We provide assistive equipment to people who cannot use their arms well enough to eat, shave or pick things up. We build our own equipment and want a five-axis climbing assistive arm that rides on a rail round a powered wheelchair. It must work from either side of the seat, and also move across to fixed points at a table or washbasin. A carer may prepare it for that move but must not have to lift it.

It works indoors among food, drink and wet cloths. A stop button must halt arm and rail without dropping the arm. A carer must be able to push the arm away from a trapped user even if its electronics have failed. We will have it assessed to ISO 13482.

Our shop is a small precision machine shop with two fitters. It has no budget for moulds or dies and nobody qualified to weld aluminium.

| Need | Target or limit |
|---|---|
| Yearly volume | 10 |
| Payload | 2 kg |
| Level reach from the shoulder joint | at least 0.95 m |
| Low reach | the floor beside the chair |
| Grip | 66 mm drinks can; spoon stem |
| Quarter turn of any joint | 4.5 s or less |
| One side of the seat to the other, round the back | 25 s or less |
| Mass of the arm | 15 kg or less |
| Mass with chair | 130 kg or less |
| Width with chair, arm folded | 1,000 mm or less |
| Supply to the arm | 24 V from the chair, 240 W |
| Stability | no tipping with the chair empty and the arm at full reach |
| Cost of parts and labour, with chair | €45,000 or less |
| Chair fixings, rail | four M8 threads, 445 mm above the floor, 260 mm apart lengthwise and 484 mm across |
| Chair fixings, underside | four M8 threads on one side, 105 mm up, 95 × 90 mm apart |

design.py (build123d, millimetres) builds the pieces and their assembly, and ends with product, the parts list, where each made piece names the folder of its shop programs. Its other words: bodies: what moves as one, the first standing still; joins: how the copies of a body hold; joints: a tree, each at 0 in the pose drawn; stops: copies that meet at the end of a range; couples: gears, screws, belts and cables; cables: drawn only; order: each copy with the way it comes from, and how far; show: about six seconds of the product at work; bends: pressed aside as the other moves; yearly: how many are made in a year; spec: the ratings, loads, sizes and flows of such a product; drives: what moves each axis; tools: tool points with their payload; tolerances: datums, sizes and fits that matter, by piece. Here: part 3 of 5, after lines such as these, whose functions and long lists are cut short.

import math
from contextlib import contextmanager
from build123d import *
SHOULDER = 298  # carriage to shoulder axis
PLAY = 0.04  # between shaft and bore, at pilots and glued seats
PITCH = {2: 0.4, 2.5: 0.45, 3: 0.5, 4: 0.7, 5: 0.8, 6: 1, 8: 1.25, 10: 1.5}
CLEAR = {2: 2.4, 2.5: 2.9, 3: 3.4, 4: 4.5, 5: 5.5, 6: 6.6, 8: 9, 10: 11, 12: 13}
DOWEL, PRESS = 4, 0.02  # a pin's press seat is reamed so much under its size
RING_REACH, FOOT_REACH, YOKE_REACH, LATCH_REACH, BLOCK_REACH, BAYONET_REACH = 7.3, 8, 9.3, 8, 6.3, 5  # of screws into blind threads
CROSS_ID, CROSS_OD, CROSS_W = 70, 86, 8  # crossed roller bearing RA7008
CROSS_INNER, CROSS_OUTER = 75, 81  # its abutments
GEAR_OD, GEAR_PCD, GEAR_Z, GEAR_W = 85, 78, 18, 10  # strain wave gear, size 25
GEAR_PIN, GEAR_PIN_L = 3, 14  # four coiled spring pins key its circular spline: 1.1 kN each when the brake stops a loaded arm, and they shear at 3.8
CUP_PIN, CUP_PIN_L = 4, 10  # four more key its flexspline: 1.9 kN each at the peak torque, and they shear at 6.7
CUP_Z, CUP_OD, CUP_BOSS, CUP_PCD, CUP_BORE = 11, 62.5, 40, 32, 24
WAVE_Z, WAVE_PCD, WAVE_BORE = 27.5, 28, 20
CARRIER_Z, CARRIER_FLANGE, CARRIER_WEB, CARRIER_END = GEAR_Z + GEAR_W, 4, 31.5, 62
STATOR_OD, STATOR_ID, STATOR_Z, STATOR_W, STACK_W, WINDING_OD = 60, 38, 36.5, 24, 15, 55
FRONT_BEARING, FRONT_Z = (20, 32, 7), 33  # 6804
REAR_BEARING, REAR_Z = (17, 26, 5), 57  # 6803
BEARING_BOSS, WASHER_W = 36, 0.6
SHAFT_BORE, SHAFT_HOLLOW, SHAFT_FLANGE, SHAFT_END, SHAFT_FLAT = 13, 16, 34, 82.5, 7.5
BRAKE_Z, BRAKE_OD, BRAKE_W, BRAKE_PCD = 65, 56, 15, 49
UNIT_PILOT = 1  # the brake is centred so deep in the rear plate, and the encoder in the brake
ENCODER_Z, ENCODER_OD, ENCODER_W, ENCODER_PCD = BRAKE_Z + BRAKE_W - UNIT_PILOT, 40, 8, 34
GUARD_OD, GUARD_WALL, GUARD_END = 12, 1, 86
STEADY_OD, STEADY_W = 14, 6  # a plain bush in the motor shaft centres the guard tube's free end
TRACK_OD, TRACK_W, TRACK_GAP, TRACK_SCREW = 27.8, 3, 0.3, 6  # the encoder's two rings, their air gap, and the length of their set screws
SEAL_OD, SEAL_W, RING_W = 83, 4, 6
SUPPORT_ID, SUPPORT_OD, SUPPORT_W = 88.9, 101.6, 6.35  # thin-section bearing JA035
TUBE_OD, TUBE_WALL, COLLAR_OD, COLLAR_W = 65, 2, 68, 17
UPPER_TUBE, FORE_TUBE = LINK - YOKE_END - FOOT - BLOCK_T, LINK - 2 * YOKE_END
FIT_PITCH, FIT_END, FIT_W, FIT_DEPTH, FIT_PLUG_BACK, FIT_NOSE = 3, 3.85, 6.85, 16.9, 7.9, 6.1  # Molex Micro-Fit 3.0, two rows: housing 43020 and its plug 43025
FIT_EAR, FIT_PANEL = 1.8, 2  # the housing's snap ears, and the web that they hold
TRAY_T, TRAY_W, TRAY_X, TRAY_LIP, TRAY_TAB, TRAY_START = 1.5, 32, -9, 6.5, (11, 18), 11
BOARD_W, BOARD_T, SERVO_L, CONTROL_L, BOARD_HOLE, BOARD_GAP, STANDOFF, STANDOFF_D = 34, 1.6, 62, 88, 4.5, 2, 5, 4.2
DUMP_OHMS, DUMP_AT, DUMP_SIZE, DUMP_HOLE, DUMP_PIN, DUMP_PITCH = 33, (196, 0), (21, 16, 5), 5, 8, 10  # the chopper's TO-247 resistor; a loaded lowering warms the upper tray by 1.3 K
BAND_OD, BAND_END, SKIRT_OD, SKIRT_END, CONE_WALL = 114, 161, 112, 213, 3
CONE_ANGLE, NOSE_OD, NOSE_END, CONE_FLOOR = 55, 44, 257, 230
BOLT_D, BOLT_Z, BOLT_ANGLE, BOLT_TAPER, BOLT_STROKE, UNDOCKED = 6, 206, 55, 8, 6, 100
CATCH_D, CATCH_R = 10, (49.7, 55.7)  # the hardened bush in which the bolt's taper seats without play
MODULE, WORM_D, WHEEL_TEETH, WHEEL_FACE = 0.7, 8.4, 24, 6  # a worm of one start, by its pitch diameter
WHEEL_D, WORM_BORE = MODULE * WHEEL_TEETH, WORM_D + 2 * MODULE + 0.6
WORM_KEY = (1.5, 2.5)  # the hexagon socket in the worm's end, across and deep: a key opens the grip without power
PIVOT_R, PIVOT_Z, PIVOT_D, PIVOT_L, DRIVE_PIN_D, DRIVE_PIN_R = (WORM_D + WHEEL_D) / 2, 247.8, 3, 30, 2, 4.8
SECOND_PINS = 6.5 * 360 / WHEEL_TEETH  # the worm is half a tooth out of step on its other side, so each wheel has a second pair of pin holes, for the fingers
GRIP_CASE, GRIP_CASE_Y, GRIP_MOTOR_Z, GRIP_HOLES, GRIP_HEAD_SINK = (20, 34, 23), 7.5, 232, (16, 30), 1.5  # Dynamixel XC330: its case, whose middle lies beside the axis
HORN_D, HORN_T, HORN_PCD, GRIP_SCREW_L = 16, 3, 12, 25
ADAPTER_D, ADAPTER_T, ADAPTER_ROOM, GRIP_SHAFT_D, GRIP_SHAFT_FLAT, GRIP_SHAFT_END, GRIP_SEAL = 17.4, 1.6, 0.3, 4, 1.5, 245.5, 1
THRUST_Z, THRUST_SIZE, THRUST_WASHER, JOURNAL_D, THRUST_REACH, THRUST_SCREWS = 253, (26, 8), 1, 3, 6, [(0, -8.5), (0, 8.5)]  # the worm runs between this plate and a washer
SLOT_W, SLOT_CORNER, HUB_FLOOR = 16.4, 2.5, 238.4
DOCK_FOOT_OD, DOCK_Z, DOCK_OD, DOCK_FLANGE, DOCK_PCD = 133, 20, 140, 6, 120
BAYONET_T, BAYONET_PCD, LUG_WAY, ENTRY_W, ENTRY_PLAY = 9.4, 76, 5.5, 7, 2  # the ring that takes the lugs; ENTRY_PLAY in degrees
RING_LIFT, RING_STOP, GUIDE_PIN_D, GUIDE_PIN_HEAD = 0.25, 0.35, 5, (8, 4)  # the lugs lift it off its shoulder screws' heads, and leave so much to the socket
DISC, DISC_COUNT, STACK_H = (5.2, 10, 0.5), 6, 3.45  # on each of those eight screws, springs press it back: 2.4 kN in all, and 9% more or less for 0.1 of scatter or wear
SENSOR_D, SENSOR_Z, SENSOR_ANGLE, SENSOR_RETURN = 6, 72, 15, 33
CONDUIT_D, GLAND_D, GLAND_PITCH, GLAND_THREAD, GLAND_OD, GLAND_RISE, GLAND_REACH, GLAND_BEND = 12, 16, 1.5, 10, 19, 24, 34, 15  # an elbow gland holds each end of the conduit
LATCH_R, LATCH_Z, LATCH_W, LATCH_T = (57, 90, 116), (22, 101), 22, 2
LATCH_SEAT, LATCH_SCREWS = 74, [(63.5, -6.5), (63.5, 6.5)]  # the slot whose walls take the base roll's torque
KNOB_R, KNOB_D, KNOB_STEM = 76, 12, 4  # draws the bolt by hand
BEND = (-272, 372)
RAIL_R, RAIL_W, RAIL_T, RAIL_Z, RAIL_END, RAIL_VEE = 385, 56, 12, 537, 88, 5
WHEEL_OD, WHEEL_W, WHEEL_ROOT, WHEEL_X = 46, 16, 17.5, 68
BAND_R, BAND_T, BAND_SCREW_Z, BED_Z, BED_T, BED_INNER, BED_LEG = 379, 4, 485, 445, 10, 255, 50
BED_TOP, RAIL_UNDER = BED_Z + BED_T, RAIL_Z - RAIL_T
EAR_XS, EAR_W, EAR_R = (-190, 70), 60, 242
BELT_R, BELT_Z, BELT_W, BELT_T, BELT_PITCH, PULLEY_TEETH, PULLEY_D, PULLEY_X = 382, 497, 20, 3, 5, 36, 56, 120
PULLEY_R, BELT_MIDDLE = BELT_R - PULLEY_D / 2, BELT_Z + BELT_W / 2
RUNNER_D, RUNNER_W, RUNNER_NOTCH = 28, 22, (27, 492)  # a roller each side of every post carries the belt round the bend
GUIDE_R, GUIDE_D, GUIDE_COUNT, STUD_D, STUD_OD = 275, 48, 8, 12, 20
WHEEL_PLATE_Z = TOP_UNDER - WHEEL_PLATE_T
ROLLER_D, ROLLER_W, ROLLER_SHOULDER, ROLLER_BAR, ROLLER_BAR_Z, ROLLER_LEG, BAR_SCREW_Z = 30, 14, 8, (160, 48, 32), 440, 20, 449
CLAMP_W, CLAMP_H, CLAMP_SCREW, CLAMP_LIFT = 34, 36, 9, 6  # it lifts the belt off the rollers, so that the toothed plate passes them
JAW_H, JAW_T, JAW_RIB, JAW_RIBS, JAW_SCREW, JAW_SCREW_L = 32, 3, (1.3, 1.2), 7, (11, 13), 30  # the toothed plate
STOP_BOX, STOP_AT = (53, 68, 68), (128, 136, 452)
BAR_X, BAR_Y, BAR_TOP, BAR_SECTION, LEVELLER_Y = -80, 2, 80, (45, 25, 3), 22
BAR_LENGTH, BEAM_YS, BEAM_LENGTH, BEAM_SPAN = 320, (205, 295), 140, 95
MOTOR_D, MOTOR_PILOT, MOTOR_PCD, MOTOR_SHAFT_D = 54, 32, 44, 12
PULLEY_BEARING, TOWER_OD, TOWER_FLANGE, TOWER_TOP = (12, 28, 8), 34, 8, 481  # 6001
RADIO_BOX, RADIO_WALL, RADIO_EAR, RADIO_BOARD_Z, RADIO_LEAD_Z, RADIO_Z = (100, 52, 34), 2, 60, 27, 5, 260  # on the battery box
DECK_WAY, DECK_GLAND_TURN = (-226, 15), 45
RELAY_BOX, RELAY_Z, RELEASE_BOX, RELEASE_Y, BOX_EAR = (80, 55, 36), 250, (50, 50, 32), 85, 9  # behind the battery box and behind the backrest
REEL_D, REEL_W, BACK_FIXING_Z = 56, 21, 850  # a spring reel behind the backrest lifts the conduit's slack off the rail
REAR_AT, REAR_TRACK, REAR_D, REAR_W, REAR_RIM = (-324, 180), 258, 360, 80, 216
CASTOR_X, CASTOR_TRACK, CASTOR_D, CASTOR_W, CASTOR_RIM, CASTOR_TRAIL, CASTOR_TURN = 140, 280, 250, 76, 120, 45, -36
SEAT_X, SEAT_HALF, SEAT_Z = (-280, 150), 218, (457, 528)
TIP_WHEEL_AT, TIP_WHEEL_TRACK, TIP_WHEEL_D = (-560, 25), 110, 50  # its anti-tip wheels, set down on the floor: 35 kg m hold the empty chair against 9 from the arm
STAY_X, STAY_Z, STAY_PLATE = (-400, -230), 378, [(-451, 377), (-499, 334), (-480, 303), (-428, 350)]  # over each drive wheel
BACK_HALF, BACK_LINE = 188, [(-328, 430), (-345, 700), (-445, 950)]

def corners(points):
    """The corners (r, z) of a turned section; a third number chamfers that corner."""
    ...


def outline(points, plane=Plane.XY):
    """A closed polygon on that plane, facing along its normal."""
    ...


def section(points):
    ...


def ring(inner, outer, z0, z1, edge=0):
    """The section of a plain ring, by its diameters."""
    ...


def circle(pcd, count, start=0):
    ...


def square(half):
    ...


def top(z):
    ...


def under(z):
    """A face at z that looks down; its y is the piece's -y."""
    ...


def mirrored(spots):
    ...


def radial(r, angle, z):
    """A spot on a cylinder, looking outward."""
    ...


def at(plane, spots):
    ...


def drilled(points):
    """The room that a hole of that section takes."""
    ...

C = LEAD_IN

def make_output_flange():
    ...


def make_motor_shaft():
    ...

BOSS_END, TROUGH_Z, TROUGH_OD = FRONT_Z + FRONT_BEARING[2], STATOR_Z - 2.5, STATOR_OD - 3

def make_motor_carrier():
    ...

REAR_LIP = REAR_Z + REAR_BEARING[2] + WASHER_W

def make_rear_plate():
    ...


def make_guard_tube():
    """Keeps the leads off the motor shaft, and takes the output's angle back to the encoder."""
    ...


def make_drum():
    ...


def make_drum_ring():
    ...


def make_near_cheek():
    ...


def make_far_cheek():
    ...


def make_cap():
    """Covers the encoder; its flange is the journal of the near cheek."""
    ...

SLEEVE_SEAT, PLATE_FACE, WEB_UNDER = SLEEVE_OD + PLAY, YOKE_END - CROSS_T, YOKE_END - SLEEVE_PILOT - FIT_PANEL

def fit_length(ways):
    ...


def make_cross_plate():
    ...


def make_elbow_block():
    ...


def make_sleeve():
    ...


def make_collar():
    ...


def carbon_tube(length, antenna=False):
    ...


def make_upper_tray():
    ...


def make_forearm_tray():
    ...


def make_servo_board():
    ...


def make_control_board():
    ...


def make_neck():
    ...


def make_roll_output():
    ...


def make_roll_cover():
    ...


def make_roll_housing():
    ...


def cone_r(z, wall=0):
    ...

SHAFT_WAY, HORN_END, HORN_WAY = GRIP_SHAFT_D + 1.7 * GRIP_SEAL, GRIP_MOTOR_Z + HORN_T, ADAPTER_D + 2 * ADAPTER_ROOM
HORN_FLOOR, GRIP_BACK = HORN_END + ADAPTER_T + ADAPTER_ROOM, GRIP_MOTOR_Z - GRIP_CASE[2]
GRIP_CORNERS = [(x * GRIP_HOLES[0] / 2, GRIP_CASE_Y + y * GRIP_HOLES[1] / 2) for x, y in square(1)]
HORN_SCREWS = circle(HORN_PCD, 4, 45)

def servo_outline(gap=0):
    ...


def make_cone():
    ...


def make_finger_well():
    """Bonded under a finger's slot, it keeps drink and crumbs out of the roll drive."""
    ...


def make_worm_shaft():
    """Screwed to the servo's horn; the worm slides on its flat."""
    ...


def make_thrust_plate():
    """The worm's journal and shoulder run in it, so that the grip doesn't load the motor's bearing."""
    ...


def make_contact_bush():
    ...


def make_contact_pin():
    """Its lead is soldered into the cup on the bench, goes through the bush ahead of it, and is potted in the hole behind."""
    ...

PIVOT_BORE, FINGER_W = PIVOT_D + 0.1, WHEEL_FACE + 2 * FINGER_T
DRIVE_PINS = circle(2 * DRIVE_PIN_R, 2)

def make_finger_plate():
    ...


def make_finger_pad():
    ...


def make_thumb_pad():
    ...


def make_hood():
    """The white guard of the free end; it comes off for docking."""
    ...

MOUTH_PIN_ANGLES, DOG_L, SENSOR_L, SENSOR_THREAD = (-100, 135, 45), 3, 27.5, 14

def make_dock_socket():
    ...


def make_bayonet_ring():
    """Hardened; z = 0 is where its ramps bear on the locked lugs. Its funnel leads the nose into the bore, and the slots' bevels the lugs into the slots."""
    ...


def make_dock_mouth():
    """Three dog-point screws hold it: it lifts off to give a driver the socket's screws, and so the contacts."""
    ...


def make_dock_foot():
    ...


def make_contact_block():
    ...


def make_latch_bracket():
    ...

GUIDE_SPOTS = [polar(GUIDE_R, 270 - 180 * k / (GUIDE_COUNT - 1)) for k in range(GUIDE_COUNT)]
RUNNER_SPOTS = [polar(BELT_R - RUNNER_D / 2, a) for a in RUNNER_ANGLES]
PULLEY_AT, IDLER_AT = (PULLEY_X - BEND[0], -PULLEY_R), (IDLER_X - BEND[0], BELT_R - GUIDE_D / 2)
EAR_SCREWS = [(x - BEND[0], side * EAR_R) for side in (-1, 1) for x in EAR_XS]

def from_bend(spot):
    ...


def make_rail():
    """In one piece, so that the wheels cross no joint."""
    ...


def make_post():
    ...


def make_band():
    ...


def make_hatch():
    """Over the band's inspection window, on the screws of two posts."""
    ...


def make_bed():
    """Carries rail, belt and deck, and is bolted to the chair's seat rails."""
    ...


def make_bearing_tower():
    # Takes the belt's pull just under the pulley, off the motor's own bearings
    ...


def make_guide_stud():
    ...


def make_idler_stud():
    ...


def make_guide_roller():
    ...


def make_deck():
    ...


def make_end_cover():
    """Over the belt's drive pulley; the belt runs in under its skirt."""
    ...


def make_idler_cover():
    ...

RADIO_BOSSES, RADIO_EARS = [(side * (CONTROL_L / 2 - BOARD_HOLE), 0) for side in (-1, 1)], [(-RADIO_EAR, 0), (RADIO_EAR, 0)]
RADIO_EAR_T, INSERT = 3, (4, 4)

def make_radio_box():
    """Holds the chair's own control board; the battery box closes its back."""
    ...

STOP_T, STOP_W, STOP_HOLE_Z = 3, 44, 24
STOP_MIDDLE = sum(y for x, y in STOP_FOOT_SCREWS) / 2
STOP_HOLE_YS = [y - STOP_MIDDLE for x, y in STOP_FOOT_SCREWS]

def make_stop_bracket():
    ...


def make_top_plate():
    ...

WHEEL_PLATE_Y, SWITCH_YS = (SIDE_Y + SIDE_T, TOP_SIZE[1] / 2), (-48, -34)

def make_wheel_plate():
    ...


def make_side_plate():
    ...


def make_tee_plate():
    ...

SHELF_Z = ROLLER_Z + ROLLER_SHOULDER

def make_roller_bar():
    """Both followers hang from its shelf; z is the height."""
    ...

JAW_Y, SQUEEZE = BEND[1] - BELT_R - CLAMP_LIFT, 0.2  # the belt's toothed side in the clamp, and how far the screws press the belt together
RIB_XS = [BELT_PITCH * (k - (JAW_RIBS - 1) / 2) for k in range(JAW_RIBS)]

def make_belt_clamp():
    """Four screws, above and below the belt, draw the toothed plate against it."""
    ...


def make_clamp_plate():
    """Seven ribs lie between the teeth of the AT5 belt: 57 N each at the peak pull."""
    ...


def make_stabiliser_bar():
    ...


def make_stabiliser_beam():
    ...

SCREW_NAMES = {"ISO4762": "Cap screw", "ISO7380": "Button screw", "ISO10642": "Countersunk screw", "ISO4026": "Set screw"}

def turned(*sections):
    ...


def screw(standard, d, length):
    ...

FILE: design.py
def make_shoulder_screw():
    (across, high), length = GUIDE_PIN_HEAD, RING_LIFT + BAYONET_T + RING_STOP
    with BuildPart() as p:
        revolve(section([(0, -BAYONET_REACH), (4 / 2, -BAYONET_REACH, C), (4 / 2, 0), (GUIDE_PIN_D / 2, 0), (GUIDE_PIN_D / 2, length), (across / 2, length), (across / 2, length + high, C),
                         (0, length + high)]), Axis.Z)
        with BuildSketch(top(length + high)):
            RegularPolygon(2.5 / 2, 6, major_radius=False)
        extrude(amount=-0.6 * high, mode=Mode.SUBTRACT)
    return p.part


def make_spring_stack():
    """Its discs face each other in turn, so that both ends bear on their rims."""
    (bore, rim, t), pitch = DISC, STACK_H / DISC_COUNT
    discs = []
    for k in range(DISC_COUNT):
        outer, inner = (k * pitch, (k + 1) * pitch - t)[::-1 if k % 2 else 1]
        discs.append([(bore / 2, inner - 0.01), (rim / 2, outer - 0.01), (rim / 2, outer + t + 0.01), (bore / 2, inner + t + 0.01)])
    return turned(*discs)


def make_elbow_gland():
    """Its thread hangs below z = 0; it swivels, and clamps the conduit in its end toward x."""
    with BuildPart() as p:
        with BuildLine(Plane.XZ) as path:
            FilletPolyline((0, 0), (0, GLAND_RISE), (GLAND_REACH, GLAND_RISE), radius=GLAND_BEND)
        with BuildSketch():
            Circle(GLAND_D / 2)
            Circle(CONDUIT_D / 2, mode=Mode.SUBTRACT)
        sweep(path=path.wire())
        revolve(section(ring(CONDUIT_D, GLAND_D, -GLAND_THREAD, 0)), Axis.Z)
        for place in (Location(), Pos(GLAND_REACH, 0, GLAND_RISE) * Rot(0, -90, 0)):
            add(place * drilled(ring(GLAND_D - 2, GLAND_OD, 0, 8)))
    return p.part


def holed(points, *circles):
    """A turned part with circles of upright holes (pcd, count, d, start)."""
    with BuildPart() as p:
        revolve(section(points), Axis.Z)
        for pcd, count, d, start in circles:
            with PolarLocations(pcd / 2, count, start):
                Cylinder(d / 2, 600, mode=Mode.SUBTRACT)
    return p.part


def keyed(points, d, flat, flats=1, end=600):
    """A turned part whose bore, up to z = end, has a flat toward +x, or one on each side."""
    with BuildPart() as p:
        revolve(section(points), Axis.Z)
        with BuildSketch():
            Circle(d / 2)
            with PolarLocations(flat, flats):
                Rectangle(d, d, align=(Align.MIN, Align.CENTER), mode=Mode.SUBTRACT)
        extrude(amount=end, mode=Mode.SUBTRACT)
    return p.part


def race(bore, outside, width, split, inner):
    r, h = split / 2 + (0 if inner else 0.03), min(width / 4, (outside - split) / 4, 1.2)
    track = [(r, 0), (r, width / 2 - h), (r + h, width / 2), (r, width / 2 + h), (r, width)]
    end = (bore if inner else outside) / 2
    return turned([(end, 0, 0.3), *track, (end, width, 0.3)])


def make_flexspline():
    end = WAVE_Z + 0.2
    return holed([(CUP_BORE / 2, CUP_Z), (CUP_OD / 2, CUP_Z, 0.5), (CUP_OD / 2, end), (CUP_OD / 2 - 0.6, end), (CUP_OD / 2 - 0.6, CUP_Z + 0.6), (CUP_BOSS / 2, CUP_Z + 0.6),
                  (CUP_BOSS / 2, CUP_Z + 3), (CUP_BORE / 2, CUP_Z + 3)], (CUP_PCD, 8, CLEAR[4], 0), (CUP_PCD, 4, CUP_PIN, 22.5))


def make_wave_generator():
    rim = CUP_OD / 2 - 0.65
    return holed([(WAVE_BORE / 2, WAVE_Z - 3), (18, WAVE_Z - 3), (18, WAVE_Z - 6.5), (rim, WAVE_Z - 6.5, 0.5), (rim, WAVE_Z, 0.5), (WAVE_BORE / 2, WAVE_Z)], (WAVE_PCD, 4, CLEAR[3], 0))

def make_stator():
    """The stack, with an end winding on each side."""
    iron, copper, bore, stack_end, end = STATOR_OD / 2, WINDING_OD / 2, STATOR_ID / 2, BOSS_END + STACK_W, STATOR_Z + STATOR_W
    return turned([(bore, STATOR_Z, 1), (copper, STATOR_Z, 1.5), (copper, BOSS_END), (iron, BOSS_END, 0.3), (iron, stack_end, 0.3), (copper, stack_end), (copper, end, 1.5), (bore, end, 1)])


def make_rotor():
    bore, hub, end = FRONT_BEARING[0] / 2 + 0.03, FRONT_BEARING[0] / 2 + 1.5, STATOR_ID / 2 - 0.5
    return turned([(bore, BOSS_END), (hub, BOSS_END), (hub, BOSS_END + 1), (end, BOSS_END + 1), (end, REAR_Z - 1), (bore, REAR_Z - 1)])


BRAKE_SEAT, BRAKE_END, ENCODER_END, ENCODER_THREAD = BRAKE_Z + 12, BRAKE_Z + BRAKE_W, ENCODER_Z + ENCODER_W, 8.5
ENCODER_SCREWS = circle(ENCODER_PCD, 2, 90)


def make_brake():
    with BuildPart() as p:
        revolve(section([(9, BRAKE_Z), ((BRAKE_OD - PLAY) / 2, BRAKE_Z, 0.2), ((BRAKE_OD - PLAY) / 2, BRAKE_END, 0.5), (ENCODER_OD / 2, BRAKE_END, 0.3), (ENCODER_OD / 2, ENCODER_Z), (9, ENCODER_Z),
                         (9, BRAKE_Z + 4.55), (20.5, BRAKE_Z + 4.55), (20.5, BRAKE_Z + 1.45), (9, BRAKE_Z + 1.45)]), Axis.Z)
        with Locations(top(BRAKE_END)):
            with PolarLocations(BRAKE_PCD / 2, 3, 60):
                CounterBoreHole(CLEAR[3] / 2, 3, BRAKE_END - BRAKE_SEAT)
            with Locations(*ENCODER_SCREWS):
                Hole(2.5 / 2, UNIT_PILOT + ENCODER_THREAD)
            with Locations((BRAKE_OD / 2 - 1, 0)):  # channel for the leads
                Hole(4.5)
    return p.part


def make_encoder():
    bore, rim, end, lid = TRACK_OD / 2 + TRACK_GAP, (ENCODER_OD - PLAY) / 2, ENCODER_END, ENCODER_END - 0.6
    return holed([(bore, ENCODER_Z, 0.3), (rim, ENCODER_Z, 0.2), (rim, end, 0.5), (GUARD_OD / 2 + 0.5, end), (GUARD_OD / 2 + 0.5, lid), (bore, lid)], (ENCODER_PCD, 2, CLEAR[2.5], 90))


TRACK_ZS = (SHAFT_END - TRACK_W / 2, GUARD_END - TRACK_W / 2)  # the middles of the motor's ring and the output's


def encoder_ring(bore, z):
    with BuildPart() as p:
        revolve(section(ring(bore + PLAY, TRACK_OD, z - TRACK_W / 2, z + TRACK_W / 2)), Axis.Z)
        with Locations(radial(TRACK_OD / 2, 0, z)):
            Hole(2 / 2, TRACK_OD / 2)
    return p.part


WORM_Z = (HUB_FLOOR + THRUST_WASHER, THRUST_Z - 0.6)


def make_gripper_motor():
    with BuildPart() as p:
        extrude(Pos(0, 0, GRIP_BACK) * servo_outline(), GRIP_CASE[2], dir=(0, 0, 1))
        with Locations(top(GRIP_MOTOR_Z)):
            Hole((GRIP_SHAFT_D + PLAY) / 2, 5)
        with Locations(*at(under(GRIP_BACK), mirrored(GRIP_CORNERS))):
            CounterBoreHole(2.1 / 2, 4.6 / 2, GRIP_HEAD_SINK)
    return p.part


def make_gripper_shaft():
    """The servo's output, with its horn."""
    journal, under_horn = (GRIP_SHAFT_D - 0.02) / 2, GRIP_MOTOR_Z + 0.2
    return holed([(0, GRIP_MOTOR_Z - 5), (journal, GRIP_MOTOR_Z - 5), (journal, under_horn), (HORN_D / 2, under_horn), (HORN_D / 2, HORN_END, 0.2), (0, HORN_END)], (HORN_PCD, len(HORN_SCREWS), 2, 45))


def make_worm():
    # Worm and wheels are drawn at their pitch diameters, without teeth; the cone has room for their tips, 9.8 and 18.2 across
    shoulder, journal, face = JOURNAL_D / 2 + 1.25, (JOURNAL_D - PLAY) / 2, THRUST_Z - 0.05
    with BuildPart() as p:
        add(keyed([(0, WORM_Z[0]), (WORM_D / 2, WORM_Z[0], C), (WORM_D / 2, WORM_Z[1], C), (shoulder, WORM_Z[1]), (shoulder, face), (journal, face), (journal, NOSE_END - 0.5, 0.3), (0, NOSE_END - 0.5)],
                  GRIP_SHAFT_D + 0.02, GRIP_SHAFT_FLAT + 0.02, end=GRIP_SHAFT_END + 0.5))
        with BuildSketch(top(NOSE_END - 0.5)):
            RegularPolygon(WORM_KEY[0] / 2, 6, major_radius=False)
        extrude(amount=-WORM_KEY[1], mode=Mode.SUBTRACT)
    return p.part


def make_worm_wheel():
    with BuildPart() as p:
        add(holed(ring(PIVOT_BORE, WHEEL_D, 0, WHEEL_FACE, 0.3), *[(2 * DRIVE_PIN_R, len(DRIVE_PINS), DRIVE_PIN_D - PRESS, start) for start in (0, SECOND_PINS)]))
        with Locations((DRIVE_PIN_R + DRIVE_PIN_D, 0, WHEEL_FACE)):  # marks the thumb's pair of holes, which lie under two teeth; the fingers' lie under two gaps
            Hole(0.5, 0.3)
    return p.part


def fit_socket(ways, ears=True):
    """z = 0 is its mating face, and the wires leave upward. Its ears snap into a web whose underside lies WEB_UNDER - PLATE_FACE above that face."""
    half, under_web = fit_length(ways) / 2, WEB_UNDER - PLATE_FACE
    arm, over_web = half + FIT_EAR, under_web + FIT_PANEL
    ear = [(half, 0), (arm, 0, 0.5), (arm, under_web - 2.5), (arm + 0.6, under_web), (arm, under_web), (arm, over_web), (arm + 1.2, over_web), (arm + 1.2, over_web + 1.5),
           (arm - 0.8, over_web + 1.5), (arm - 0.8, 1.5), (half, 1.5)]
    with BuildPart() as p:
        Box(FIT_W, 2 * half, FIT_DEPTH, align=(Align.CENTER, Align.CENTER, Align.MIN))
        Box(FIT_W - 1.4, 2 * half - 1.4, FIT_NOSE, align=(Align.CENTER, Align.CENTER, Align.MIN), mode=Mode.SUBTRACT)
        for side in (-1, 1) if ears else ():
            extrude(outline([(side * y, z) for y, z in corners(ear)], Plane.YZ), 2, both=True)
    return p.part


def fit_plug(ways):
    # Its thumb latch lies toward x; the catch that it hooks on is left out
    half, side = fit_length(ways) / 2, FIT_W / 2
    with BuildPart() as p:
        Box(FIT_W, 2 * half, FIT_PLUG_BACK, align=(Align.CENTER, Align.CENTER, Align.MAX))
        Box(FIT_W - 1.5, 2 * half - 1.5, FIT_NOSE - 0.1, align=(Align.CENTER, Align.CENTER, Align.MIN))
        add(block((side, side + 2), (-1.7, 1.7), (-2.5, -1)))
        add(block((side + 1.8, side + 3.2), (-1.7, 1.7), (-FIT_PLUG_BACK, FIT_NOSE - 1)))
    return p.part


def make_brake_resistor():
    """On the tray's underside, with its screw at the origin and its pins toward x."""
    length, width, high = DUMP_SIZE
    with BuildPart() as p:
        add(block((-DUMP_HOLE, length - DUMP_HOLE), (-width / 2, width / 2), (-high, 0)))
        Hole(3.6 / 2)
        for y in (-DUMP_PITCH / 2, DUMP_PITCH / 2):
            add(block((length - DUMP_HOLE, length - DUMP_HOLE + DUMP_PIN), (y - 0.7, y + 0.7), (-high / 2 - 0.4, -high / 2 + 0.4)))
    return p.part


ANTENNA, FUSE_SIZE = (9, 20, 46), (16, 48, 40)


def make_antenna():
    with BuildPart() as p:
        with Locations((TUBE_OD / 2 + ANTENNA[0], 0, 0)):
            Box(ANTENNA[0] + 4, *ANTENNA[1:], align=(Align.MAX, Align.CENTER, Align.CENTER))
        fillet(p.edges().group_by(Axis.X)[-1], 3)
        Cylinder(TUBE_OD / 2, 100, mode=Mode.SUBTRACT)
    return p.part


def block(x, y, z, radius=0):
    """A box between two limits on each axis, with rounded edges."""
    with BuildPart(mode=Mode.PRIVATE) as p:
        with Locations((min(x), min(y), min(z))):
            Box(abs(x[1] - x[0]), abs(y[1] - y[0]), abs(z[1] - z[0]), align=Align.MIN)
        if radius:
            fillet(p.edges(), radius)
    return p.part


def rod(a, b, d):
    a, b = Vector(a), Vector(b)
    return Solid.make_cylinder(d / 2, (b - a).length, Plane(a, z_dir=b - a))


LATCH_BOLT_Z, LATCH_BOLT_R = SHOULDER - BOLT_Z, (LATCH_R[0] - BOLT_STROKE, LATCH_R[1])


def make_latch():
    half, roof = (-LATCH_W / 2, LATCH_W / 2), LATCH_Z[1] - LATCH_T
    with BuildPart() as p:
        add(block((LATCH_R[1], LATCH_R[2] - LATCH_T - 2.5), (1 - LATCH_W / 2, LATCH_W / 2 - 1), (LATCH_Z[0] + LATCH_T + 3, roof)))
        add(block(LATCH_R[:2], half, (LATCH_SEAT, roof)))
        add(rod((0, 0, LATCH_BOLT_Z), (LATCH_BOLT_R[1] + BOLT_STROKE, 0, LATCH_BOLT_Z), BOLT_D), mode=Mode.SUBTRACT)
        with Locations(*at(top(roof), LATCH_SCREWS)):
            Hole(CLEAR[4] / 2)
        with BuildSketch(Plane.XZ), Locations((KNOB_R + BOLT_STROKE / 2, LATCH_BOLT_Z)):
            SlotCenterToCenter(BOLT_STROKE + 0.2, KNOB_STEM + 0.2)
        extrude(amount=LATCH_W, mode=Mode.SUBTRACT)
    return p.part


def taper(r):
    """Half the bolt's width, so far from the dock's axis."""
    return (BOLT_D - 0.02) / 2 - (SKIRT_OD / 2 - r) * math.tan(math.radians(BOLT_TAPER))


def make_latch_bolt():
    (tip, end), neck, side = LATCH_BOLT_R, SKIRT_OD / 2, LATCH_W / 2 + 1
    with BuildPart() as p:
        revolve(section([(0, tip), (taper(tip), tip, C), (taper(neck), neck), (taper(neck), end, C), (0, end)]), Axis.Z)
        add(rod((0, 0, KNOB_R), (0, -side, KNOB_R), KNOB_STEM))
        add(rod((0, -side, KNOB_R), (0, -side - 8, KNOB_R), KNOB_D))
    return p.part


def make_latch_bush():
    return turned([(taper(CATCH_R[0]), CATCH_R[0]), (CATCH_D / 2, CATCH_R[0], C), (CATCH_D / 2, CATCH_R[1], 0.2), (taper(CATCH_R[1]), CATCH_R[1], C)])


SENSOR_FACE, PLUNGER_D = DOCK_OD / 2 - SENSOR_L, 3


def make_seat_sensor():
    dome = cone_r(SHOULDER - SENSOR_Z) + (PLUNGER_D / 2 + 0.02) / math.cos(math.radians(CONE_ANGLE))
    with BuildPart() as p:
        revolve(section(ring(0, SENSOR_D, SENSOR_FACE, DOCK_OD / 2, 0.5)), Axis.Z)
        with BuildSketch(Plane.XZ):
            with Locations((0, dome)):
                Circle(PLUNGER_D / 2)
                Rectangle(PLUNGER_D, SENSOR_FACE - dome, align=(Align.CENTER, Align.MIN))
            split(bisect_by=Plane.YZ)
        revolve(axis=Axis.Z)
    return p.part


WHEEL_Z = RAIL_Z - RAIL_T / 2


def make_vee_wheel():
    flank = WHEEL_OD / 2 - WHEEL_ROOT
    return turned([(6.03, -WHEEL_W / 2), (WHEEL_OD / 2, -WHEEL_W / 2, 0.5), (WHEEL_OD / 2, -flank), (WHEEL_ROOT, 0), (WHEEL_OD / 2, flank), (WHEEL_OD / 2, WHEEL_W / 2, 0.5), (6.03, WHEEL_W / 2)])


def stud(height, shoulder, thread, reach, tommy_z=None):
    """The fixed part of a wheel or roller: journal about z = 0, then shoulder and thread upward."""
    # An eccentric bush is turned until the wheel bears, and locked by the bolt; both are one solid
    with BuildPart() as p:
        revolve(section([(0, -height / 2 - 2), (9, -height / 2 - 2, 0.5), (9, -height / 2 - 0.03), (6, -height / 2 - 0.03), (6, height / 2 + 0.03), (9, height / 2 + 0.03), (9, shoulder),
                         (thread / 2, shoulder), (thread / 2, shoulder + reach, 0.6), (0, shoulder + reach)]), Axis.Z)
        with BuildSketch(under(-height / 2 - 2)):
            RegularPolygon(2.5, 6, major_radius=False)
        extrude(amount=-4, mode=Mode.SUBTRACT)
        if tommy_z:
            with Locations(*[radial(9, a, tommy_z) for a in range(0, 360, 45)]):
                Hole(3 / 2, 3)
    return p.part


WHEEL_SHOULDER, WHEEL_THREAD, ROLLER_THREAD, RUNNER_SHOULDER = WHEEL_PLATE_Z - WHEEL_Z, 11.5, ROLLER_BAR_Z + ROLLER_BAR[2] - SHELF_Z, RAIL_UNDER - BELT_MIDDLE
SWITCH_SIZE = (15, 26, 44)


def make_end_sensor():
    """At an end of the wheel plate: x away from it, z up from its screws."""
    # these sense without touching
    with BuildPart() as p:
        add(block((0, SWITCH_SIZE[0]), (-SWITCH_SIZE[1] / 2, SWITCH_SIZE[1] / 2), (5 - SWITCH_SIZE[2], 5), 1.5))
        add(rod((SWITCH_SIZE[0] / 2, 0, -SWITCH_SIZE[2] - 6), (SWITCH_SIZE[0] / 2, 0, 8 - SWITCH_SIZE[2]), 6))
        add(rod((SWITCH_SIZE[0] / 2, 0, -SWITCH_SIZE[2] - 6), (SWITCH_SIZE[0] / 2, 0, -SWITCH_SIZE[2] - 1), 22))
        for y in SWITCH_YS:
            add(rod((-1, y - sum(SWITCH_YS) / 2, 0), (20, y - sum(SWITCH_YS) / 2, 0), CLEAR[3]), mode=Mode.SUBTRACT)
    return p.part


def belt_side(offset):
    """What the belt's toothed side encloses, grown by offset."""
    wheels = [(PULLEY_AT, PULLEY_D / 2), *[(spot, -GUIDE_D / 2 - BELT_T) for spot in GUIDE_SPOTS], (IDLER_AT, GUIDE_D / 2), *[(spot, RUNNER_D / 2) for spot in RUNNER_SPOTS],
              *[(from_bend((x, JAW_Y + CLAMP_W)), CLAMP_W) for x in (-CLAMP_W / 2, CLAMP_W / 2)]]
    wheels = [(Vector(centre), r + offset) for centre, r in wheels]
    runs = []
    for (a, ra), (b, rb) in zip(wheels, wheels[1:] + wheels[:1]):
        heading = math.atan2((b - a).Y, (b - a).X) - math.asin((rb - ra) / (b - a).length)
        right = Vector(math.sin(heading), -math.cos(heading))
        runs.append((a + right * ra, b + right * rb))
    arcs = [Edge.make_tangent_arc(end, end - start, after[0]) for (start, end), after in zip(runs, runs[1:] + runs[:1])]
    return Face(Wire([Edge.make_line(*run) for run in runs] + arcs))


def make_belt():
    # Belt and pulley are drawn without their teeth, but for those in the clamp
    with BuildPart() as p:
        extrude(belt_side(BELT_T - 0.03) - belt_side(0.03), BELT_W, dir=(0, 0, 1))
        with Locations(*[from_bend((x, JAW_Y)) for x in RIB_XS]):
            Box(JAW_RIB[0] + 0.1, 2 * JAW_RIB[1] + 0.1, BELT_W, align=(Align.CENTER, Align.CENTER, Align.MIN), mode=Mode.SUBTRACT)
    return p.part


MOTOR_END, MOTOR_SCREW_REACH = 278, 7


def make_belt_motor():
    """Hangs under the bed; z is the height."""
    with BuildPart() as p:
        revolve(section([(0, MOTOR_END), (MOTOR_D / 2, MOTOR_END, 3), (MOTOR_D / 2, BED_Z - 48), (MOTOR_D / 2 - 1, BED_Z - 48), (MOTOR_D / 2 - 1, BED_Z), (MOTOR_PILOT / 2, BED_Z),
                         (MOTOR_PILOT / 2, BED_Z + 4, 0.5), (MOTOR_SHAFT_D / 2 + 0.03, BED_Z + 4), (MOTOR_SHAFT_D / 2 + 0.03, BED_Z - 30), (0, BED_Z - 30)]), Axis.Z)
        with Locations(top(BED_Z)), PolarLocations(MOTOR_PCD / 2, 4, 45):
            Hole(5 / 2, MOTOR_SCREW_REACH + 4)
    return p.part


PULLEY_Z, PULLEY_HUB, PULLEY_FLAT, PULLEY_SCREW_Z = (BELT_Z - 14, BELT_Z + BELT_W + 2.5), 16, 5, BELT_Z - 8


def make_belt_motor_shaft():
    with BuildPart() as p:
        revolve(section(ring(0, MOTOR_SHAFT_D - 0.02, BED_Z - 30, PULLEY_Z[1], 0.5)), Axis.Z)
        with Locations((PULLEY_FLAT, 0, PULLEY_Z[0])):
            Box(2, 12, 50, align=(Align.MIN, Align.CENTER, Align.MIN), mode=Mode.SUBTRACT)
    return p.part


def make_pulley():
    r = PULLEY_D / 2
    with BuildPart() as p:
        add(keyed([(0, PULLEY_Z[0]), (PULLEY_HUB, PULLEY_Z[0]), (PULLEY_HUB, BELT_Z - 2), (r + 3, BELT_Z - 2), (r + 3, BELT_Z - 0.5), (r, BELT_Z - 0.5), (r, PULLEY_Z[1] - 1.5),
                   (r + 3, PULLEY_Z[1] - 1.5), (r + 3, PULLEY_Z[1]), (0, PULLEY_Z[1])], MOTOR_SHAFT_D + PLAY, PULLEY_FLAT + PLAY / 2))
        with Locations(radial(PULLEY_HUB, 0, PULLEY_SCREW_Z)):
            Hole(4 / 2, PULLEY_HUB)
    return p.part


STOP_LID, STOP_THREAD = 18, 15
STOP_TAPS = [(STOP_MIDDLE + y - STOP_AT[1], BED_TOP + STOP_HOLE_Z - STOP_AT[2]) for y in STOP_HOLE_YS]


def stop_shell(z0, z1):
    """A length of the stop box, whose button points along z."""
    with BuildPart(mode=Mode.PRIVATE) as p:
        with BuildSketch(top(z0)):
            RectangleRounded(*STOP_BOX[1:], 7)
        extrude(amount=z1 - z0)
    return p.part


def make_stop_box():
    with BuildPart() as p:
        add(stop_shell(0, STOP_BOX[0] - STOP_LID))
        with Locations(*at(under(0), mirrored(STOP_TAPS))):
            Hole(5 / 2, STOP_THREAD)
    return p.part


def make_stop_lid():
    with BuildPart() as p:
        add(stop_shell(STOP_BOX[0] - STOP_LID, STOP_BOX[0]))
        fillet(p.edges().group_by(Axis.Z)[-1], 2.5)
        with Locations(*at(top(STOP_BOX[0]), square(26))):
            Hole(3, 3)
        with Locations(*at(top(STOP_BOX[0] - 3), square(26))):  # its screws' heads
            Cylinder(2.6, 2, align=(Align.CENTER, Align.CENTER, Align.MIN))
        with Locations(*at(top(STOP_BOX[0] - 1), square(26))):
            Box(0.8, 4, 1.6, mode=Mode.SUBTRACT)
    return p.part


def make_stop_button():
    z = STOP_BOX[0]
    return turned([(0, z), (14.5, z), (14.5, z + 11), (16, z + 11), (16, z + 37), (20, z + 38), (20, z + 45, 2.5), (0, z + 46)])


def make_stop_keys():
    z = STOP_BOX[0] + 46
    with BuildPart() as p:
        add(rod((0, 0, z), (0, 0, z + 3), 14))
        add(rod((0, -1, z + 14), (0, 1, z + 14), 24))
        add(rod((-1, -21, z + 18), (1, -21, z + 18), 22))
        add(block((-1, 1), (-58, 0), (z + 15, z + 22)))
    return p.part


def box_ears(size):
    return [(side * (size[0] / 2 + BOX_EAR), 0) for side in (-1, 1)]


def eared_box(size):
    with BuildPart() as p:
        with BuildSketch():
            RectangleRounded(*size[:2], 5)
        extrude(amount=size[2])
        fillet(p.edges().group_by(Axis.Z)[-1], 2)
        with BuildSketch():
            SlotCenterToCenter(size[0] + 2 * BOX_EAR, 16)
        extrude(amount=RADIO_EAR_T)
        with Locations(*box_ears(size)):
            Hole(CLEAR[5] / 2)
    return p.part


def make_release_button():
    z = RELEASE_BOX[2]
    return turned([(0, z), (15, z), (15, z + 14, 1), (12.5, z + 14), (12.5, z + 8), (0, z + 9)])


def make_tube_plug():
    width, height, wall = BAR_SECTION
    with BuildPart() as p:
        add(block((-wall, 0), (-width / 2, width / 2), (0, height), 1))
        add(block((0, 8), (wall - width / 2 - 0.02, width / 2 - wall + 0.02), (wall - 0.02, height - wall + 0.02)))
    return p.part


LEVELLER_D, LEVELLER_TOP = 90, 150


def make_leveller():
    return turned([(0, 0), (LEVELLER_D / 2, 0, 1), (LEVELLER_D / 2, 10, 3), (14, 22), (9, 22), (9, 32), (6, 32), (6, LEVELLER_TOP, 0.6), (0, LEVELLER_TOP)])


# ======== The wheelchair, about its own middle line; a bought unit
BATTERY_X, BATTERY_HALF, BATTERY_Z = (-400, -40), 185, (BAR_TOP + BAR_SECTION[1], 335)
BATTERY_FRONT = Plane((BATTERY_X[1], 0, RADIO_Z), x_dir=(0, 1, 0), z_dir=(1, 0, 0))
BATTERY_REAR = Plane((BATTERY_X[0], DECK_WAY[1], RELAY_Z), x_dir=(0, -1, 0), z_dir=(-1, 0, 0))
BEAM_BOLTS = [(BAR_X - x, y) for y in BEAM_YS for x in (0, BEAM_SPAN)]
CHAIR_TAPS, CHAIR_THREAD = at(BATTERY_FRONT, RADIO_EARS) + at(BATTERY_REAR, box_ears(RELAY_BOX)), 12


def castor_frame(side):
    """At a castor's axle, with z along it."""
    return Pos(CASTOR_X, side * CASTOR_TRACK, CASTOR_D / 2) * Rot(0, 0, CASTOR_TURN) * Pos(-CASTOR_TRAIL, 0, 0) * Rot(90, 0, 0)


def make_castor_fork():
    crown, half = CASTOR_D / 2 + 6, CASTOR_W / 2 + 3
    with BuildPart() as p:
        for z in (-half - 4, half):
            with BuildSketch(top(z)):
                Polygon((-16, 0), (16, -6), (CASTOR_TRAIL + 24, crown - 25), (CASTOR_TRAIL + 24, crown + 8), (CASTOR_TRAIL - 26, crown + 8), (CASTOR_TRAIL - 34, 60), align=None)
                Circle(18)
            extrude(amount=4)
        add(block((CASTOR_TRAIL - 26, CASTOR_TRAIL + 24), (crown, crown + 8), (-half, half)))
        add(rod((CASTOR_TRAIL, crown, 0), (CASTOR_TRAIL, crown + 20, 0), 36))
        add(rod((0, 0, -half - 9), (0, 0, half + 9), 12))
    return p.part


CASTOR_HEAD = CASTOR_D + 26


def make_chair_frame():
    with BuildPart() as p:
        add(block(BATTERY_X, (-BATTERY_HALF, BATTERY_HALF), BATTERY_Z, 8))
        add(block((SEAT_X[0] - 70, SEAT_X[1] - 40), (-205, 205), (BED_Z - 10, SEAT_Z[0])))
        add(block((CASTOR_X - 20, CASTOR_X + 15), (-CASTOR_TRACK, CASTOR_TRACK), (CASTOR_HEAD + 8, CASTOR_HEAD + 58), 4))
        add(block((CASTOR_X + 15, CASTOR_X + 40), (-150, 20), (170, 195), 3))
        add(block((CASTOR_X + 10, CASTOR_X + 45), (-20, 25), (170, 400), 3))
        for side in (-1, 1):
            add(block((SEAT_X[0] - 50, SEAT_X[1] - 45), (side * (EAR_R + 15), side * 200), (BED_Z - 30, BED_Z)))
            add(block((BATTERY_X[0], CASTOR_X), (side * 165, side * 205), (290, 330), 4))
            add(rod((CASTOR_X, side * CASTOR_TRACK, CASTOR_HEAD), (CASTOR_X, side * CASTOR_TRACK, CASTOR_HEAD + 78), 46))
            add(rod((-300, side * 170, 240), (-70, side * 170, 240), 84))
            add(rod((REAR_AT[0], side * 150, REAR_AT[1]), (REAR_AT[0], side * (REAR_TRACK - 12), REAR_AT[1]), 50))
            tip_x, tip_y, tip_z = TIP_WHEEL_AT[0], side * TIP_WHEEL_TRACK, TIP_WHEEL_AT[1]
            add(rod((BATTERY_X[0] + 20, tip_y, BATTERY_Z[0] + 30), (tip_x, tip_y, tip_z), 20))
            add(rod((tip_x, tip_y - 12, tip_z), (tip_x, tip_y + 12, tip_z), TIP_WHEEL_D))
            stay_y, (stay_x, post_x) = side * REAR_TRACK, STAY_X
            add(rod((stay_x - 10, stay_y, STAY_Z), (post_x, stay_y, STAY_Z), 18))
            add(rod((post_x - 5, stay_y + side * 9, STAY_Z), (post_x - 5, side * 190, STAY_Z), 16))
            with Locations(Pos(stay_x - 24, stay_y, STAY_Z - 2) * Rot(0, 50, 0)):
                Box(34, 25, 40)
            extrude(outline(STAY_PLATE, Plane.XZ.offset(-stay_y)), 2, both=True)
            for x in (post_x, 85):
                add(block((x - 14, x + 14), (side * 172, side * 203), (310, BED_Z - 5)))
        with Locations(*[(x + BEND[0], y, BED_Z) for x, y in EAR_SCREWS]):
            Hole(8 / 2, 20)
        with Locations(*at(under(BATTERY_Z[0]), [(x, BEND[1] - y) for x, y in BEAM_BOLTS])):
            Hole(8 / 2, 20)
        with Locations(*CHAIR_TAPS):
            Hole(5 / 2, CHAIR_THREAD)
    return p.part


def make_seat():
    with BuildPart() as p:
        add(block(SEAT_X, (-SEAT_HALF, SEAT_HALF), SEAT_Z))
        fillet(p.edges().filter_by(Axis.Z), 34)
        fillet(p.edges().group_by(Axis.Z)[-1], 26)
    return p.part


HANDLE, HANDLE_BOX, BACK_PAD, BACK_TUBE = [(-466, 1000), (-515, 1003)], (40, 100, 42), 58, 24
BACK_SHELL, BACK_LEAN = 15, math.atan2(BACK_LINE[1][0] - BACK_LINE[2][0], BACK_LINE[2][1] - BACK_LINE[1][1])
BACK_REAR = Plane((BACK_LINE[1][0] - BACK_SHELL - (BACK_FIXING_Z - BACK_LINE[1][1]) * math.tan(BACK_LEAN), 0, BACK_FIXING_Z), x_dir=(0, -1, 0),
                  z_dir=(-math.cos(BACK_LEAN), 0, -math.sin(BACK_LEAN)))
BACK_TAPS = at(BACK_REAR, [(0, 0), *[(x - RELEASE_Y, 0) for x, _ in box_ears(RELEASE_BOX)]])


def make_backrest():
    foot = (BACK_LINE[0][0], SEAT_Z[0])
    side = [(x, BACK_HALF, z) for x, z in (foot, BACK_LINE[1], HANDLE[0])] + [(HANDLE[1][0], 70, HANDLE[1][1])]
    with BuildPart() as p:
        with BuildSketch(Plane.XZ) as s:
            line = [(foot[0] - 2, SEAT_Z[1] + 4), *BACK_LINE[1:]]
            Polygon(*[(x - BACK_SHELL, z) for x, z in line[::-1]], *[(x + pad, z + 8) for (x, z), pad in zip(line, (BACK_PAD, BACK_PAD - 12, 20))], align=None)
            fillet(s.vertices(), 12)
        extrude(amount=BACK_HALF - 20, both=True)
        with BuildSketch(Plane.XZ):
            with BuildLine():
                FilletPolyline(*line, radius=60)
            trace(line_width=8)
        extrude(amount=BACK_HALF, both=True)
        with BuildLine() as path:
            FilletPolyline(*side, *[(x, -y, z) for x, y, z in side[::-1]], radius=45)
        with BuildSketch(Plane(path.wire() @ 0, z_dir=path.wire() % 0)):
            Circle(BACK_TUBE / 2)
        sweep()
        with Locations((HANDLE[1][0], 0, HANDLE[1][1] - 4)):
            Box(*HANDLE_BOX)
        split(bisect_by=top(SEAT_Z[0] + 1))
        for y in (-BACK_HALF, BACK_HALF):
            add(block((foot[0] - 16, foot[0] + 16), (y - 15, y + 15), (SEAT_Z[0], SEAT_Z[0] + 40)))
        with Locations(*BACK_TAPS):
            Hole(5 / 2, CHAIR_THREAD)
    return p.part


def tyre(outside, width, rim, ribs):
    with BuildPart(mode=Mode.PRIVATE) as p:
        with BuildSketch(Plane.XZ):
            with Locations((rim / 2 - 14, 0)):
                RectangleRounded((outside - rim) / 2 + 14, width, width / 2 - 6, align=(Align.MIN, Align.CENTER))
            Rectangle(rim, 2 * width, mode=Mode.SUBTRACT)
            for z, depth in ribs:
                with Locations((outside / 2 - depth, z)):
                    Rectangle(20, 2.5, align=(Align.MIN, Align.CENTER), mode=Mode.SUBTRACT)
        revolve(axis=Axis.Z)
    return p.part


def make_drive_tyre():
    with BuildPart() as p:
        add(tyre(REAR_D, REAR_W, REAR_RIM, [(-11, 3), (11, 3)]))
        with BuildSketch(top(14)), PolarLocations(REAR_D / 2, 36):
            Rectangle(44, 4)
        extrude(amount=REAR_W, mode=Mode.SUBTRACT)
    return p.part


def make_castor_tyre():
    return tyre(CASTOR_D, CASTOR_W, CASTOR_RIM, [(-24, 8), (-14, 3.5), (-5, 2.5), (5, 2.5), (14, 3.5), (24, 8)])


def make_drive_rim():
    """z points away from the chair."""
    r = REAR_RIM / 2
    with BuildPart() as p:
        revolve(section([(0, -12), (r - 12, -12), (r - 6, -32), (r, -32), (r, 34), (r - 6, 34), (r - 10, 20), (r - 18, 18), (r - 22, 4), (28, 4), (24, 26, 3), (0, 26)]), Axis.Z)
        with BuildSketch(top(4)), PolarLocations(r / 2 + 2, 8):
            Rectangle(r - 34, 12)
        extrude(amount=12)
    return p.part


def make_castor_rim():
    r, half = CASTOR_RIM / 2, CASTOR_W / 2
    with BuildPart() as p:
        revolve(section([(6, -half - 3), (14, -half - 3), (16, 12 - half), (r - 10, 12 - half), (r - 4, 6 - half), (r, 6 - half), (r, half - 6), (r - 4, half - 6), (r - 10, half - 12), (16, half - 12),
                         (14, half + 3), (6, half + 3)]), Axis.Z)
        with PolarLocations(r - 22, 4, 45):
            Cylinder(5, CASTOR_W - 14)
    return p.part


# ======== The list of pieces: name -> (how it is built, what product says of it)
AL, HARD_AL, SHEET_AL = "aluminium 6061-T6", "aluminium 7075-T6", "aluminium 5052-H32"
PALE, GREEN, BRIGHT, BLACK = "#d2d6d4 paint", "#5c7247 paint", "aluminium", "black paint"
PIECES = {}


def made(name, build, material, finish, **more):
    PIECES[name] = (build, {"folder": name.lower().replace(" ", "_"), "material": material, "finish": finish, **more})


def bought(name, build, what, finish="steel", grams=None, **more):
    PIECES[name] = (build, {"bought": what, "finish": finish, **({"grams": grams} if grams else {}), **more})
    return name


def thread(d, start, end, male=False, pitch=None):
    return {"male": male, "d": d, "pitch": pitch or PITCH[d], "from": list(start), "to": list(end)}


def chair_threads(places):
    return [thread(5, place.position, (place * Pos(0, 0, -CHAIR_THREAD)).position) for place in places]


def fastener(standard, d, length, bright=False):
    name = f"{'Stainless ' + SCREW_NAMES[standard].lower() if bright else SCREW_NAMES[standard]} M{d}x{length}"
    return bought(name, lambda: screw(standard, d, length), f"{standard} M{d}x{length}", "stainless steel" if bright else "blackened steel")


def cap_screw(d, length):
    return fastener("ISO4762", d, length)


def dowel(d, length):
    return bought(f"Dowel {d}x{length}", lambda: turned(ring(0, d, 0, length, 0.1 * d)), f"hardened dowel pin {d} x {length}, ISO 8734")


def spring_pin(d, length):
    """As fitted. It springs into drilled holes of its own size, and gives where a gear's holes and those of its seat are not quite in line."""
    return bought(f"Spring pin {d}x{length}", lambda: turned(ring(d / 2, d, 0, length, 0.1 * d)), f"coiled spring pin {d} x {length}, heavy duty, ISO 8748")

def cable_bush(name, bore, hole, length):
    bought(name, lambda: turned(ring(bore, hole - 0.1, 0, length, 0.2)), f"rubber cable sleeve {bore} x {hole}, {length} long", "black rubber", material="rubber")


def bearing(name, what, size, split, grams=(None, None)):
    bought(f"{name} inner ring", lambda: race(*size, split, True), what, grams=grams[0])
    bought(f"{name} outer ring", lambda: race(*size, split, False), what, grams=grams[1])


made("Output flange", make_output_flange, HARD_AL, BRIGHT)
made("Motor shaft", make_motor_shaft, "alloy steel 42CrMo4", "steel")
made("Motor carrier", make_motor_carrier, AL, BRIGHT)
made("Rear plate", make_rear_plate, AL, BRIGHT)
made("Guard tube", make_guard_tube, AL, BRIGHT)
made("Drum", make_drum, AL, PALE)
made("Drum ring", make_drum_ring, AL, PALE)
made("Near cheek", make_near_cheek, AL, PALE)
made("Far cheek", make_far_cheek, HARD_AL, PALE)
made("Cap", make_cap, AL, GREEN)
made("Cross plate", make_cross_plate, AL, PALE)
made("Elbow block", make_elbow_block, AL, PALE)
made("Sleeve", make_sleeve, AL, BRIGHT)
made("Collar", make_collar, AL, GREEN)
made("Upper tray", make_upper_tray, SHEET_AL, BRIGHT)
made("Forearm tray", make_forearm_tray, SHEET_AL, BRIGHT)
made("Servo board", make_servo_board, "FR4", "green plastic")
made("Control board", make_control_board, "FR4", "green plastic")
made("Neck", make_neck, AL, PALE)
made("Roll output", make_roll_output, HARD_AL, BRIGHT)
made("Roll cover", make_roll_cover, AL, PALE)
made("Roll housing", make_roll_housing, AL, PALE)
made("Cone", make_cone, HARD_AL, BRIGHT)
made("Finger well", make_finger_well, "PA12", "black plastic")
made("Thrust plate", make_thrust_plate, "phosphor bronze", "bronze")
made("Contact bush", make_contact_bush, "bakelite", "black plastic")
made("Contact pin", make_contact_pin, "brass C360", "brass")
made("Finger plate", make_finger_plate, HARD_AL, BRIGHT)
made("Finger pad", make_finger_pad, "rubber NBR", "black rubber")
made("Thumb pad", make_thumb_pad, "rubber NBR", "black rubber")
made("Hood", make_hood, "acetal (POM)", "white plastic")
made("Dock socket", make_dock_socket, HARD_AL, BRIGHT)
made("Bayonet ring", make_bayonet_ring, "stainless steel 420", "stainless steel")
made("Dock mouth", make_dock_mouth, AL, BRIGHT)
made("Dock foot", make_dock_foot, AL, BRIGHT)
made("Contact block", make_contact_block, "acetal (POM)", "black plastic")
made("Latch bracket", make_latch_bracket, SHEET_AL, BRIGHT)
made("Rail", make_rail, HARD_AL, BRIGHT)
made("Post", make_post, AL, BLACK)
made("Band", make_band, SHEET_AL, BLACK)
made("Hatch", make_hatch, SHEET_AL, "#0c0c0e paint")
made("Bed", make_bed, SHEET_AL, BLACK)
made("Bearing tower", make_bearing_tower, AL, BRIGHT)
made("Guide stud", make_guide_stud, "stainless steel 303", "stainless steel")
made("Idler stud", make_idler_stud, "stainless steel 303", "stainless steel")
made("Guide roller", make_guide_roller, "acetal (POM)", "white plastic")
made("Deck", make_deck, SHEET_AL, BRIGHT)
made("End cover", make_end_cover, "PA12", "#8f9196 paint")
made("Idler cover", make_idler_cover, "PA12", "#8f9196 paint")
made("Radio box", make_radio_box, "PA12", "black plastic")
made("Stop bracket", make_stop_bracket, SHEET_AL, BLACK)
made("Top plate", make_top_plate, AL, BRIGHT)
made("Wheel plate", make_wheel_plate, HARD_AL, BRIGHT)
made("Side plate", make_side_plate, AL, BRIGHT)
made("Tee plate", make_tee_plate, SHEET_AL, BRIGHT)
made("Roller bar", make_roller_bar, AL, BRIGHT)
made("Belt clamp", make_belt_clamp, AL, BRIGHT)
made("Clamp plate", make_clamp_plate, "stainless steel 303", "stainless steel")
made("Stabiliser bar", make_stabiliser_bar, AL, BRIGHT)
made("Stabiliser beam", make_stabiliser_beam, AL, BRIGHT)
made("Worm shaft", make_worm_shaft, "stainless steel 303", "stainless steel")

GEAR = "flat strain wave reducer set, size 25, 160:1, 123 Nm repeated peak"
MOTOR = "frameless brushless torque motor 60 x 15, 24 V, 0.7 Nm at 3 A, 1.1 Nm at 5 A"
BRAKE = "spring-applied holding brake 56 h7 x 15 with a steel-cored disc and a 40 H7 encoder seat, 0.7 Nm, 24 V, 0.7 A to release and 1.4 W to stay released"  # 112 Nm at the joint: under the reducer's peak
ENCODER = "hollow-shaft dual absolute encoder 40 h7 x 8, 3.3 V, SPI: motor angle, and output angle with its turns counted without a battery"
GRIP_MOTOR = "servo Robotis Dynamixel XC330-T181-T, 20 x 34 x 26, 23 g, 12 V, 113 rpm unloaded, 0.8 Nm at 0.88 A stalled, with encoder and current control"
WORM_SET = "worm reducer set, module 0.7, 24:1, self-locking, a hardened worm with a 1.5 mm hexagon socket in its end, and two aluminium-bronze wheels"
LATCH = "solenoid latch 24 V, 60 N at 40 W for a second, spring-locked, hardened 6 mm taper bolt with release knob, switch closed with the bolt home"
VEE_WHEEL = "V guide wheel 46 mm, 90 degrees, ball bearing on an eccentric bush with M10 bolt"
FOLLOWER = "cam follower 30 mm with a polyurethane tyre, needle bearing on an eccentric bush with M8 bolt"
RUNNER = "belt idler roller 28 x 22, two sealed ball bearings on an M5 stud"
BELT_MOTOR = "planetary gear motor 54 mm with built-in CAN drive, I/O, brake and absolute encoder, 24 V 50 W, 30 rpm, 9 Nm"
LINK_CONNECTOR = "Molex Micro-Fit 3.0, 12 crimp contacts of up to 8.5 A: panel housing 43020-1200 and plug 43025-1200"
SIGNAL_CONNECTOR = "Molex Micro-Fit 3.0, 16 crimp contacts: panel housing 43020-1600 and plug 43025-1600"
TRUNK_CONNECTOR = "Molex Micro-Fit 3.0, 12 crimp contacts of up to 8.5 A: free-hanging housing 43020-1201 and plug 43025-1200"
STOP = "emergency stop box with key release, two poles, 24 V 10 A"
RELEASE = "box 50 x 50 x 32 with a shrouded hold-to-run push button, 24 V 6 A"
GLAND = "swivelling 90 degree conduit fitting for 12 mm corrugated conduit (NW 10), thread M16 x 1.5, with strain relief"
CHAIR = "powered wheelchair with two 12 V 50 Ah batteries"
bought("Circular spline", lambda: holed(ring(CUP_OD + 0.2, GEAR_OD - 0.02, GEAR_Z, CARRIER_Z, 0.3), (GEAR_PCD, 8, CLEAR[3], 0), (GEAR_PCD, 4, GEAR_PIN, 22.5)), GEAR, grams=130)
bought("Flexspline", make_flexspline, GEAR, grams=35)
bought("Wave generator", make_wave_generator, GEAR, grams=75)
bought("Stator", make_stator, MOTOR, "copper", 140)
bought("Rotor", make_rotor, MOTOR, "blackened steel", 50)
bought("Brake", make_brake, BRAKE, "zinc steel", 108, threads=[thread(2.5, (*spot, ENCODER_Z), (*spot, ENCODER_Z - ENCODER_THREAD)) for spot in ENCODER_SCREWS])
bought("Brake disc", lambda: keyed(ring(0, 40, BRAKE_Z + 1.5, BRAKE_Z + 4.5), REAR_BEARING[0] + 0.06, SHAFT_FLAT + 0.03, 2), BRAKE, grams=16)
bought("Encoder", make_encoder, ENCODER, "black plastic", 12)
bought("Encoder motor ring", lambda: encoder_ring(REAR_BEARING[0], TRACK_ZS[0]), ENCODER, grams=4, threads=[thread(2, (REAR_BEARING[0] / 2, 0, TRACK_ZS[0]), (TRACK_OD / 2, 0, TRACK_ZS[0]))])
bought("Encoder output ring", lambda: encoder_ring(GUARD_OD, TRACK_ZS[1]), ENCODER, grams=4, threads=[thread(2, (GUARD_OD / 2, 0, TRACK_ZS[1]), (TRACK_OD / 2, 0, TRACK_ZS[1]))])
bearing("Output bearing", "sealed crossed roller bearing RA7008UU", (CROSS_ID, CROSS_OD, CROSS_W), 77, (45, 55))
bearing("Support bearing", "sealed thin-section ball bearing JA035CP0", (SUPPORT_ID, SUPPORT_OD, SUPPORT_W), 94, (35, 45))
bearing("Front bearing", "BEARING 6804", FRONT_BEARING, 23.8, (6, 12))
bearing("Rear bearing", "BEARING 6803", REAR_BEARING, 19.9, (2.5, 5))
bearing("Pulley bearing", "BEARING 6001", PULLEY_BEARING, 17.1, (7, 15))
bearing("Guide bearing", "BEARING 6001", PULLEY_BEARING, 17.1, (7, 15))
bought("Steady bush", lambda: turned(ring(GUARD_OD + 0.06, STEADY_OD + 0.04, BRAKE_Z - STEADY_W, BRAKE_Z, 0.3)), "dry plain bush 12 x 14 x 6, iglidur J", "#d9c98a plastic", 0.4)
bought("Wave washer", lambda: turned(ring(22, REAR_BEARING[1] - 0.4, REAR_LIP - WASHER_W, REAR_LIP)), "wave spring washer 22 x 25.6 for bearing preload")
bought("Lip seal", lambda: turned([(CROSS_INNER / 2, 1), (SEAL_OD / 2 - 1.5, 0), (SEAL_OD / 2 + 0.15, 0), (SEAL_OD / 2 + 0.15, SEAL_W, 0.4), (SEAL_OD / 2 - 1.5, SEAL_W),
                                   (SEAL_OD / 2 - 1.5, 1.5), (CROSS_INNER / 2, 2)]),
       "rotary shaft seal 75 x 83 x 4, NBR", "black rubber", 5, material="rubber NBR")
bought("Upper tube", lambda: carbon_tube(UPPER_TUBE, True), "roll-wrapped carbon fibre tube 65 x 2, 237 long, drilled", "#26282b plastic", 145, material="carbon fibre")
bought("Forearm tube", lambda: carbon_tube(FORE_TUBE), "roll-wrapped carbon fibre tube 65 x 2, 212 long, drilled", "#26282b plastic", 130, material="carbon fibre")
bought("Standoff", lambda: turned(ring(3, STANDOFF_D, 0, STANDOFF)), f"STANDOFF M3x{STANDOFF}")
bought("Thermal pad", lambda: block((-7, 7), (-7, 7), (TRAY_T, STANDOFF)), "self-adhesive thermal gap pad 14 x 14 x 4, drawn squeezed to 3.5", "grey rubber", 2, material="silicone")
bought("Brake resistor", make_brake_resistor, f"thick-film power resistor TO-247, {DUMP_OHMS} ohm, 100 W on a heat sink, insulated back", "black plastic", 4)
bought("Antenna", make_antenna, "adhesive 2.4 GHz antenna with U.FL lead", "black plastic", 8)
bought("Box antenna", lambda: block((-20, 20), (-0.5, 0), (-6, 6)), "adhesive flat 2.4 GHz antenna with U.FL lead", "black plastic", 2)
bought("Insert M3", lambda: turned(ring(3, INSERT[0], -INSERT[1], 0)), f"INSERT M3x{INSERT[1]}", "brass")
bought("Gripper motor", make_gripper_motor, GRIP_MOTOR, "black plastic", 22)
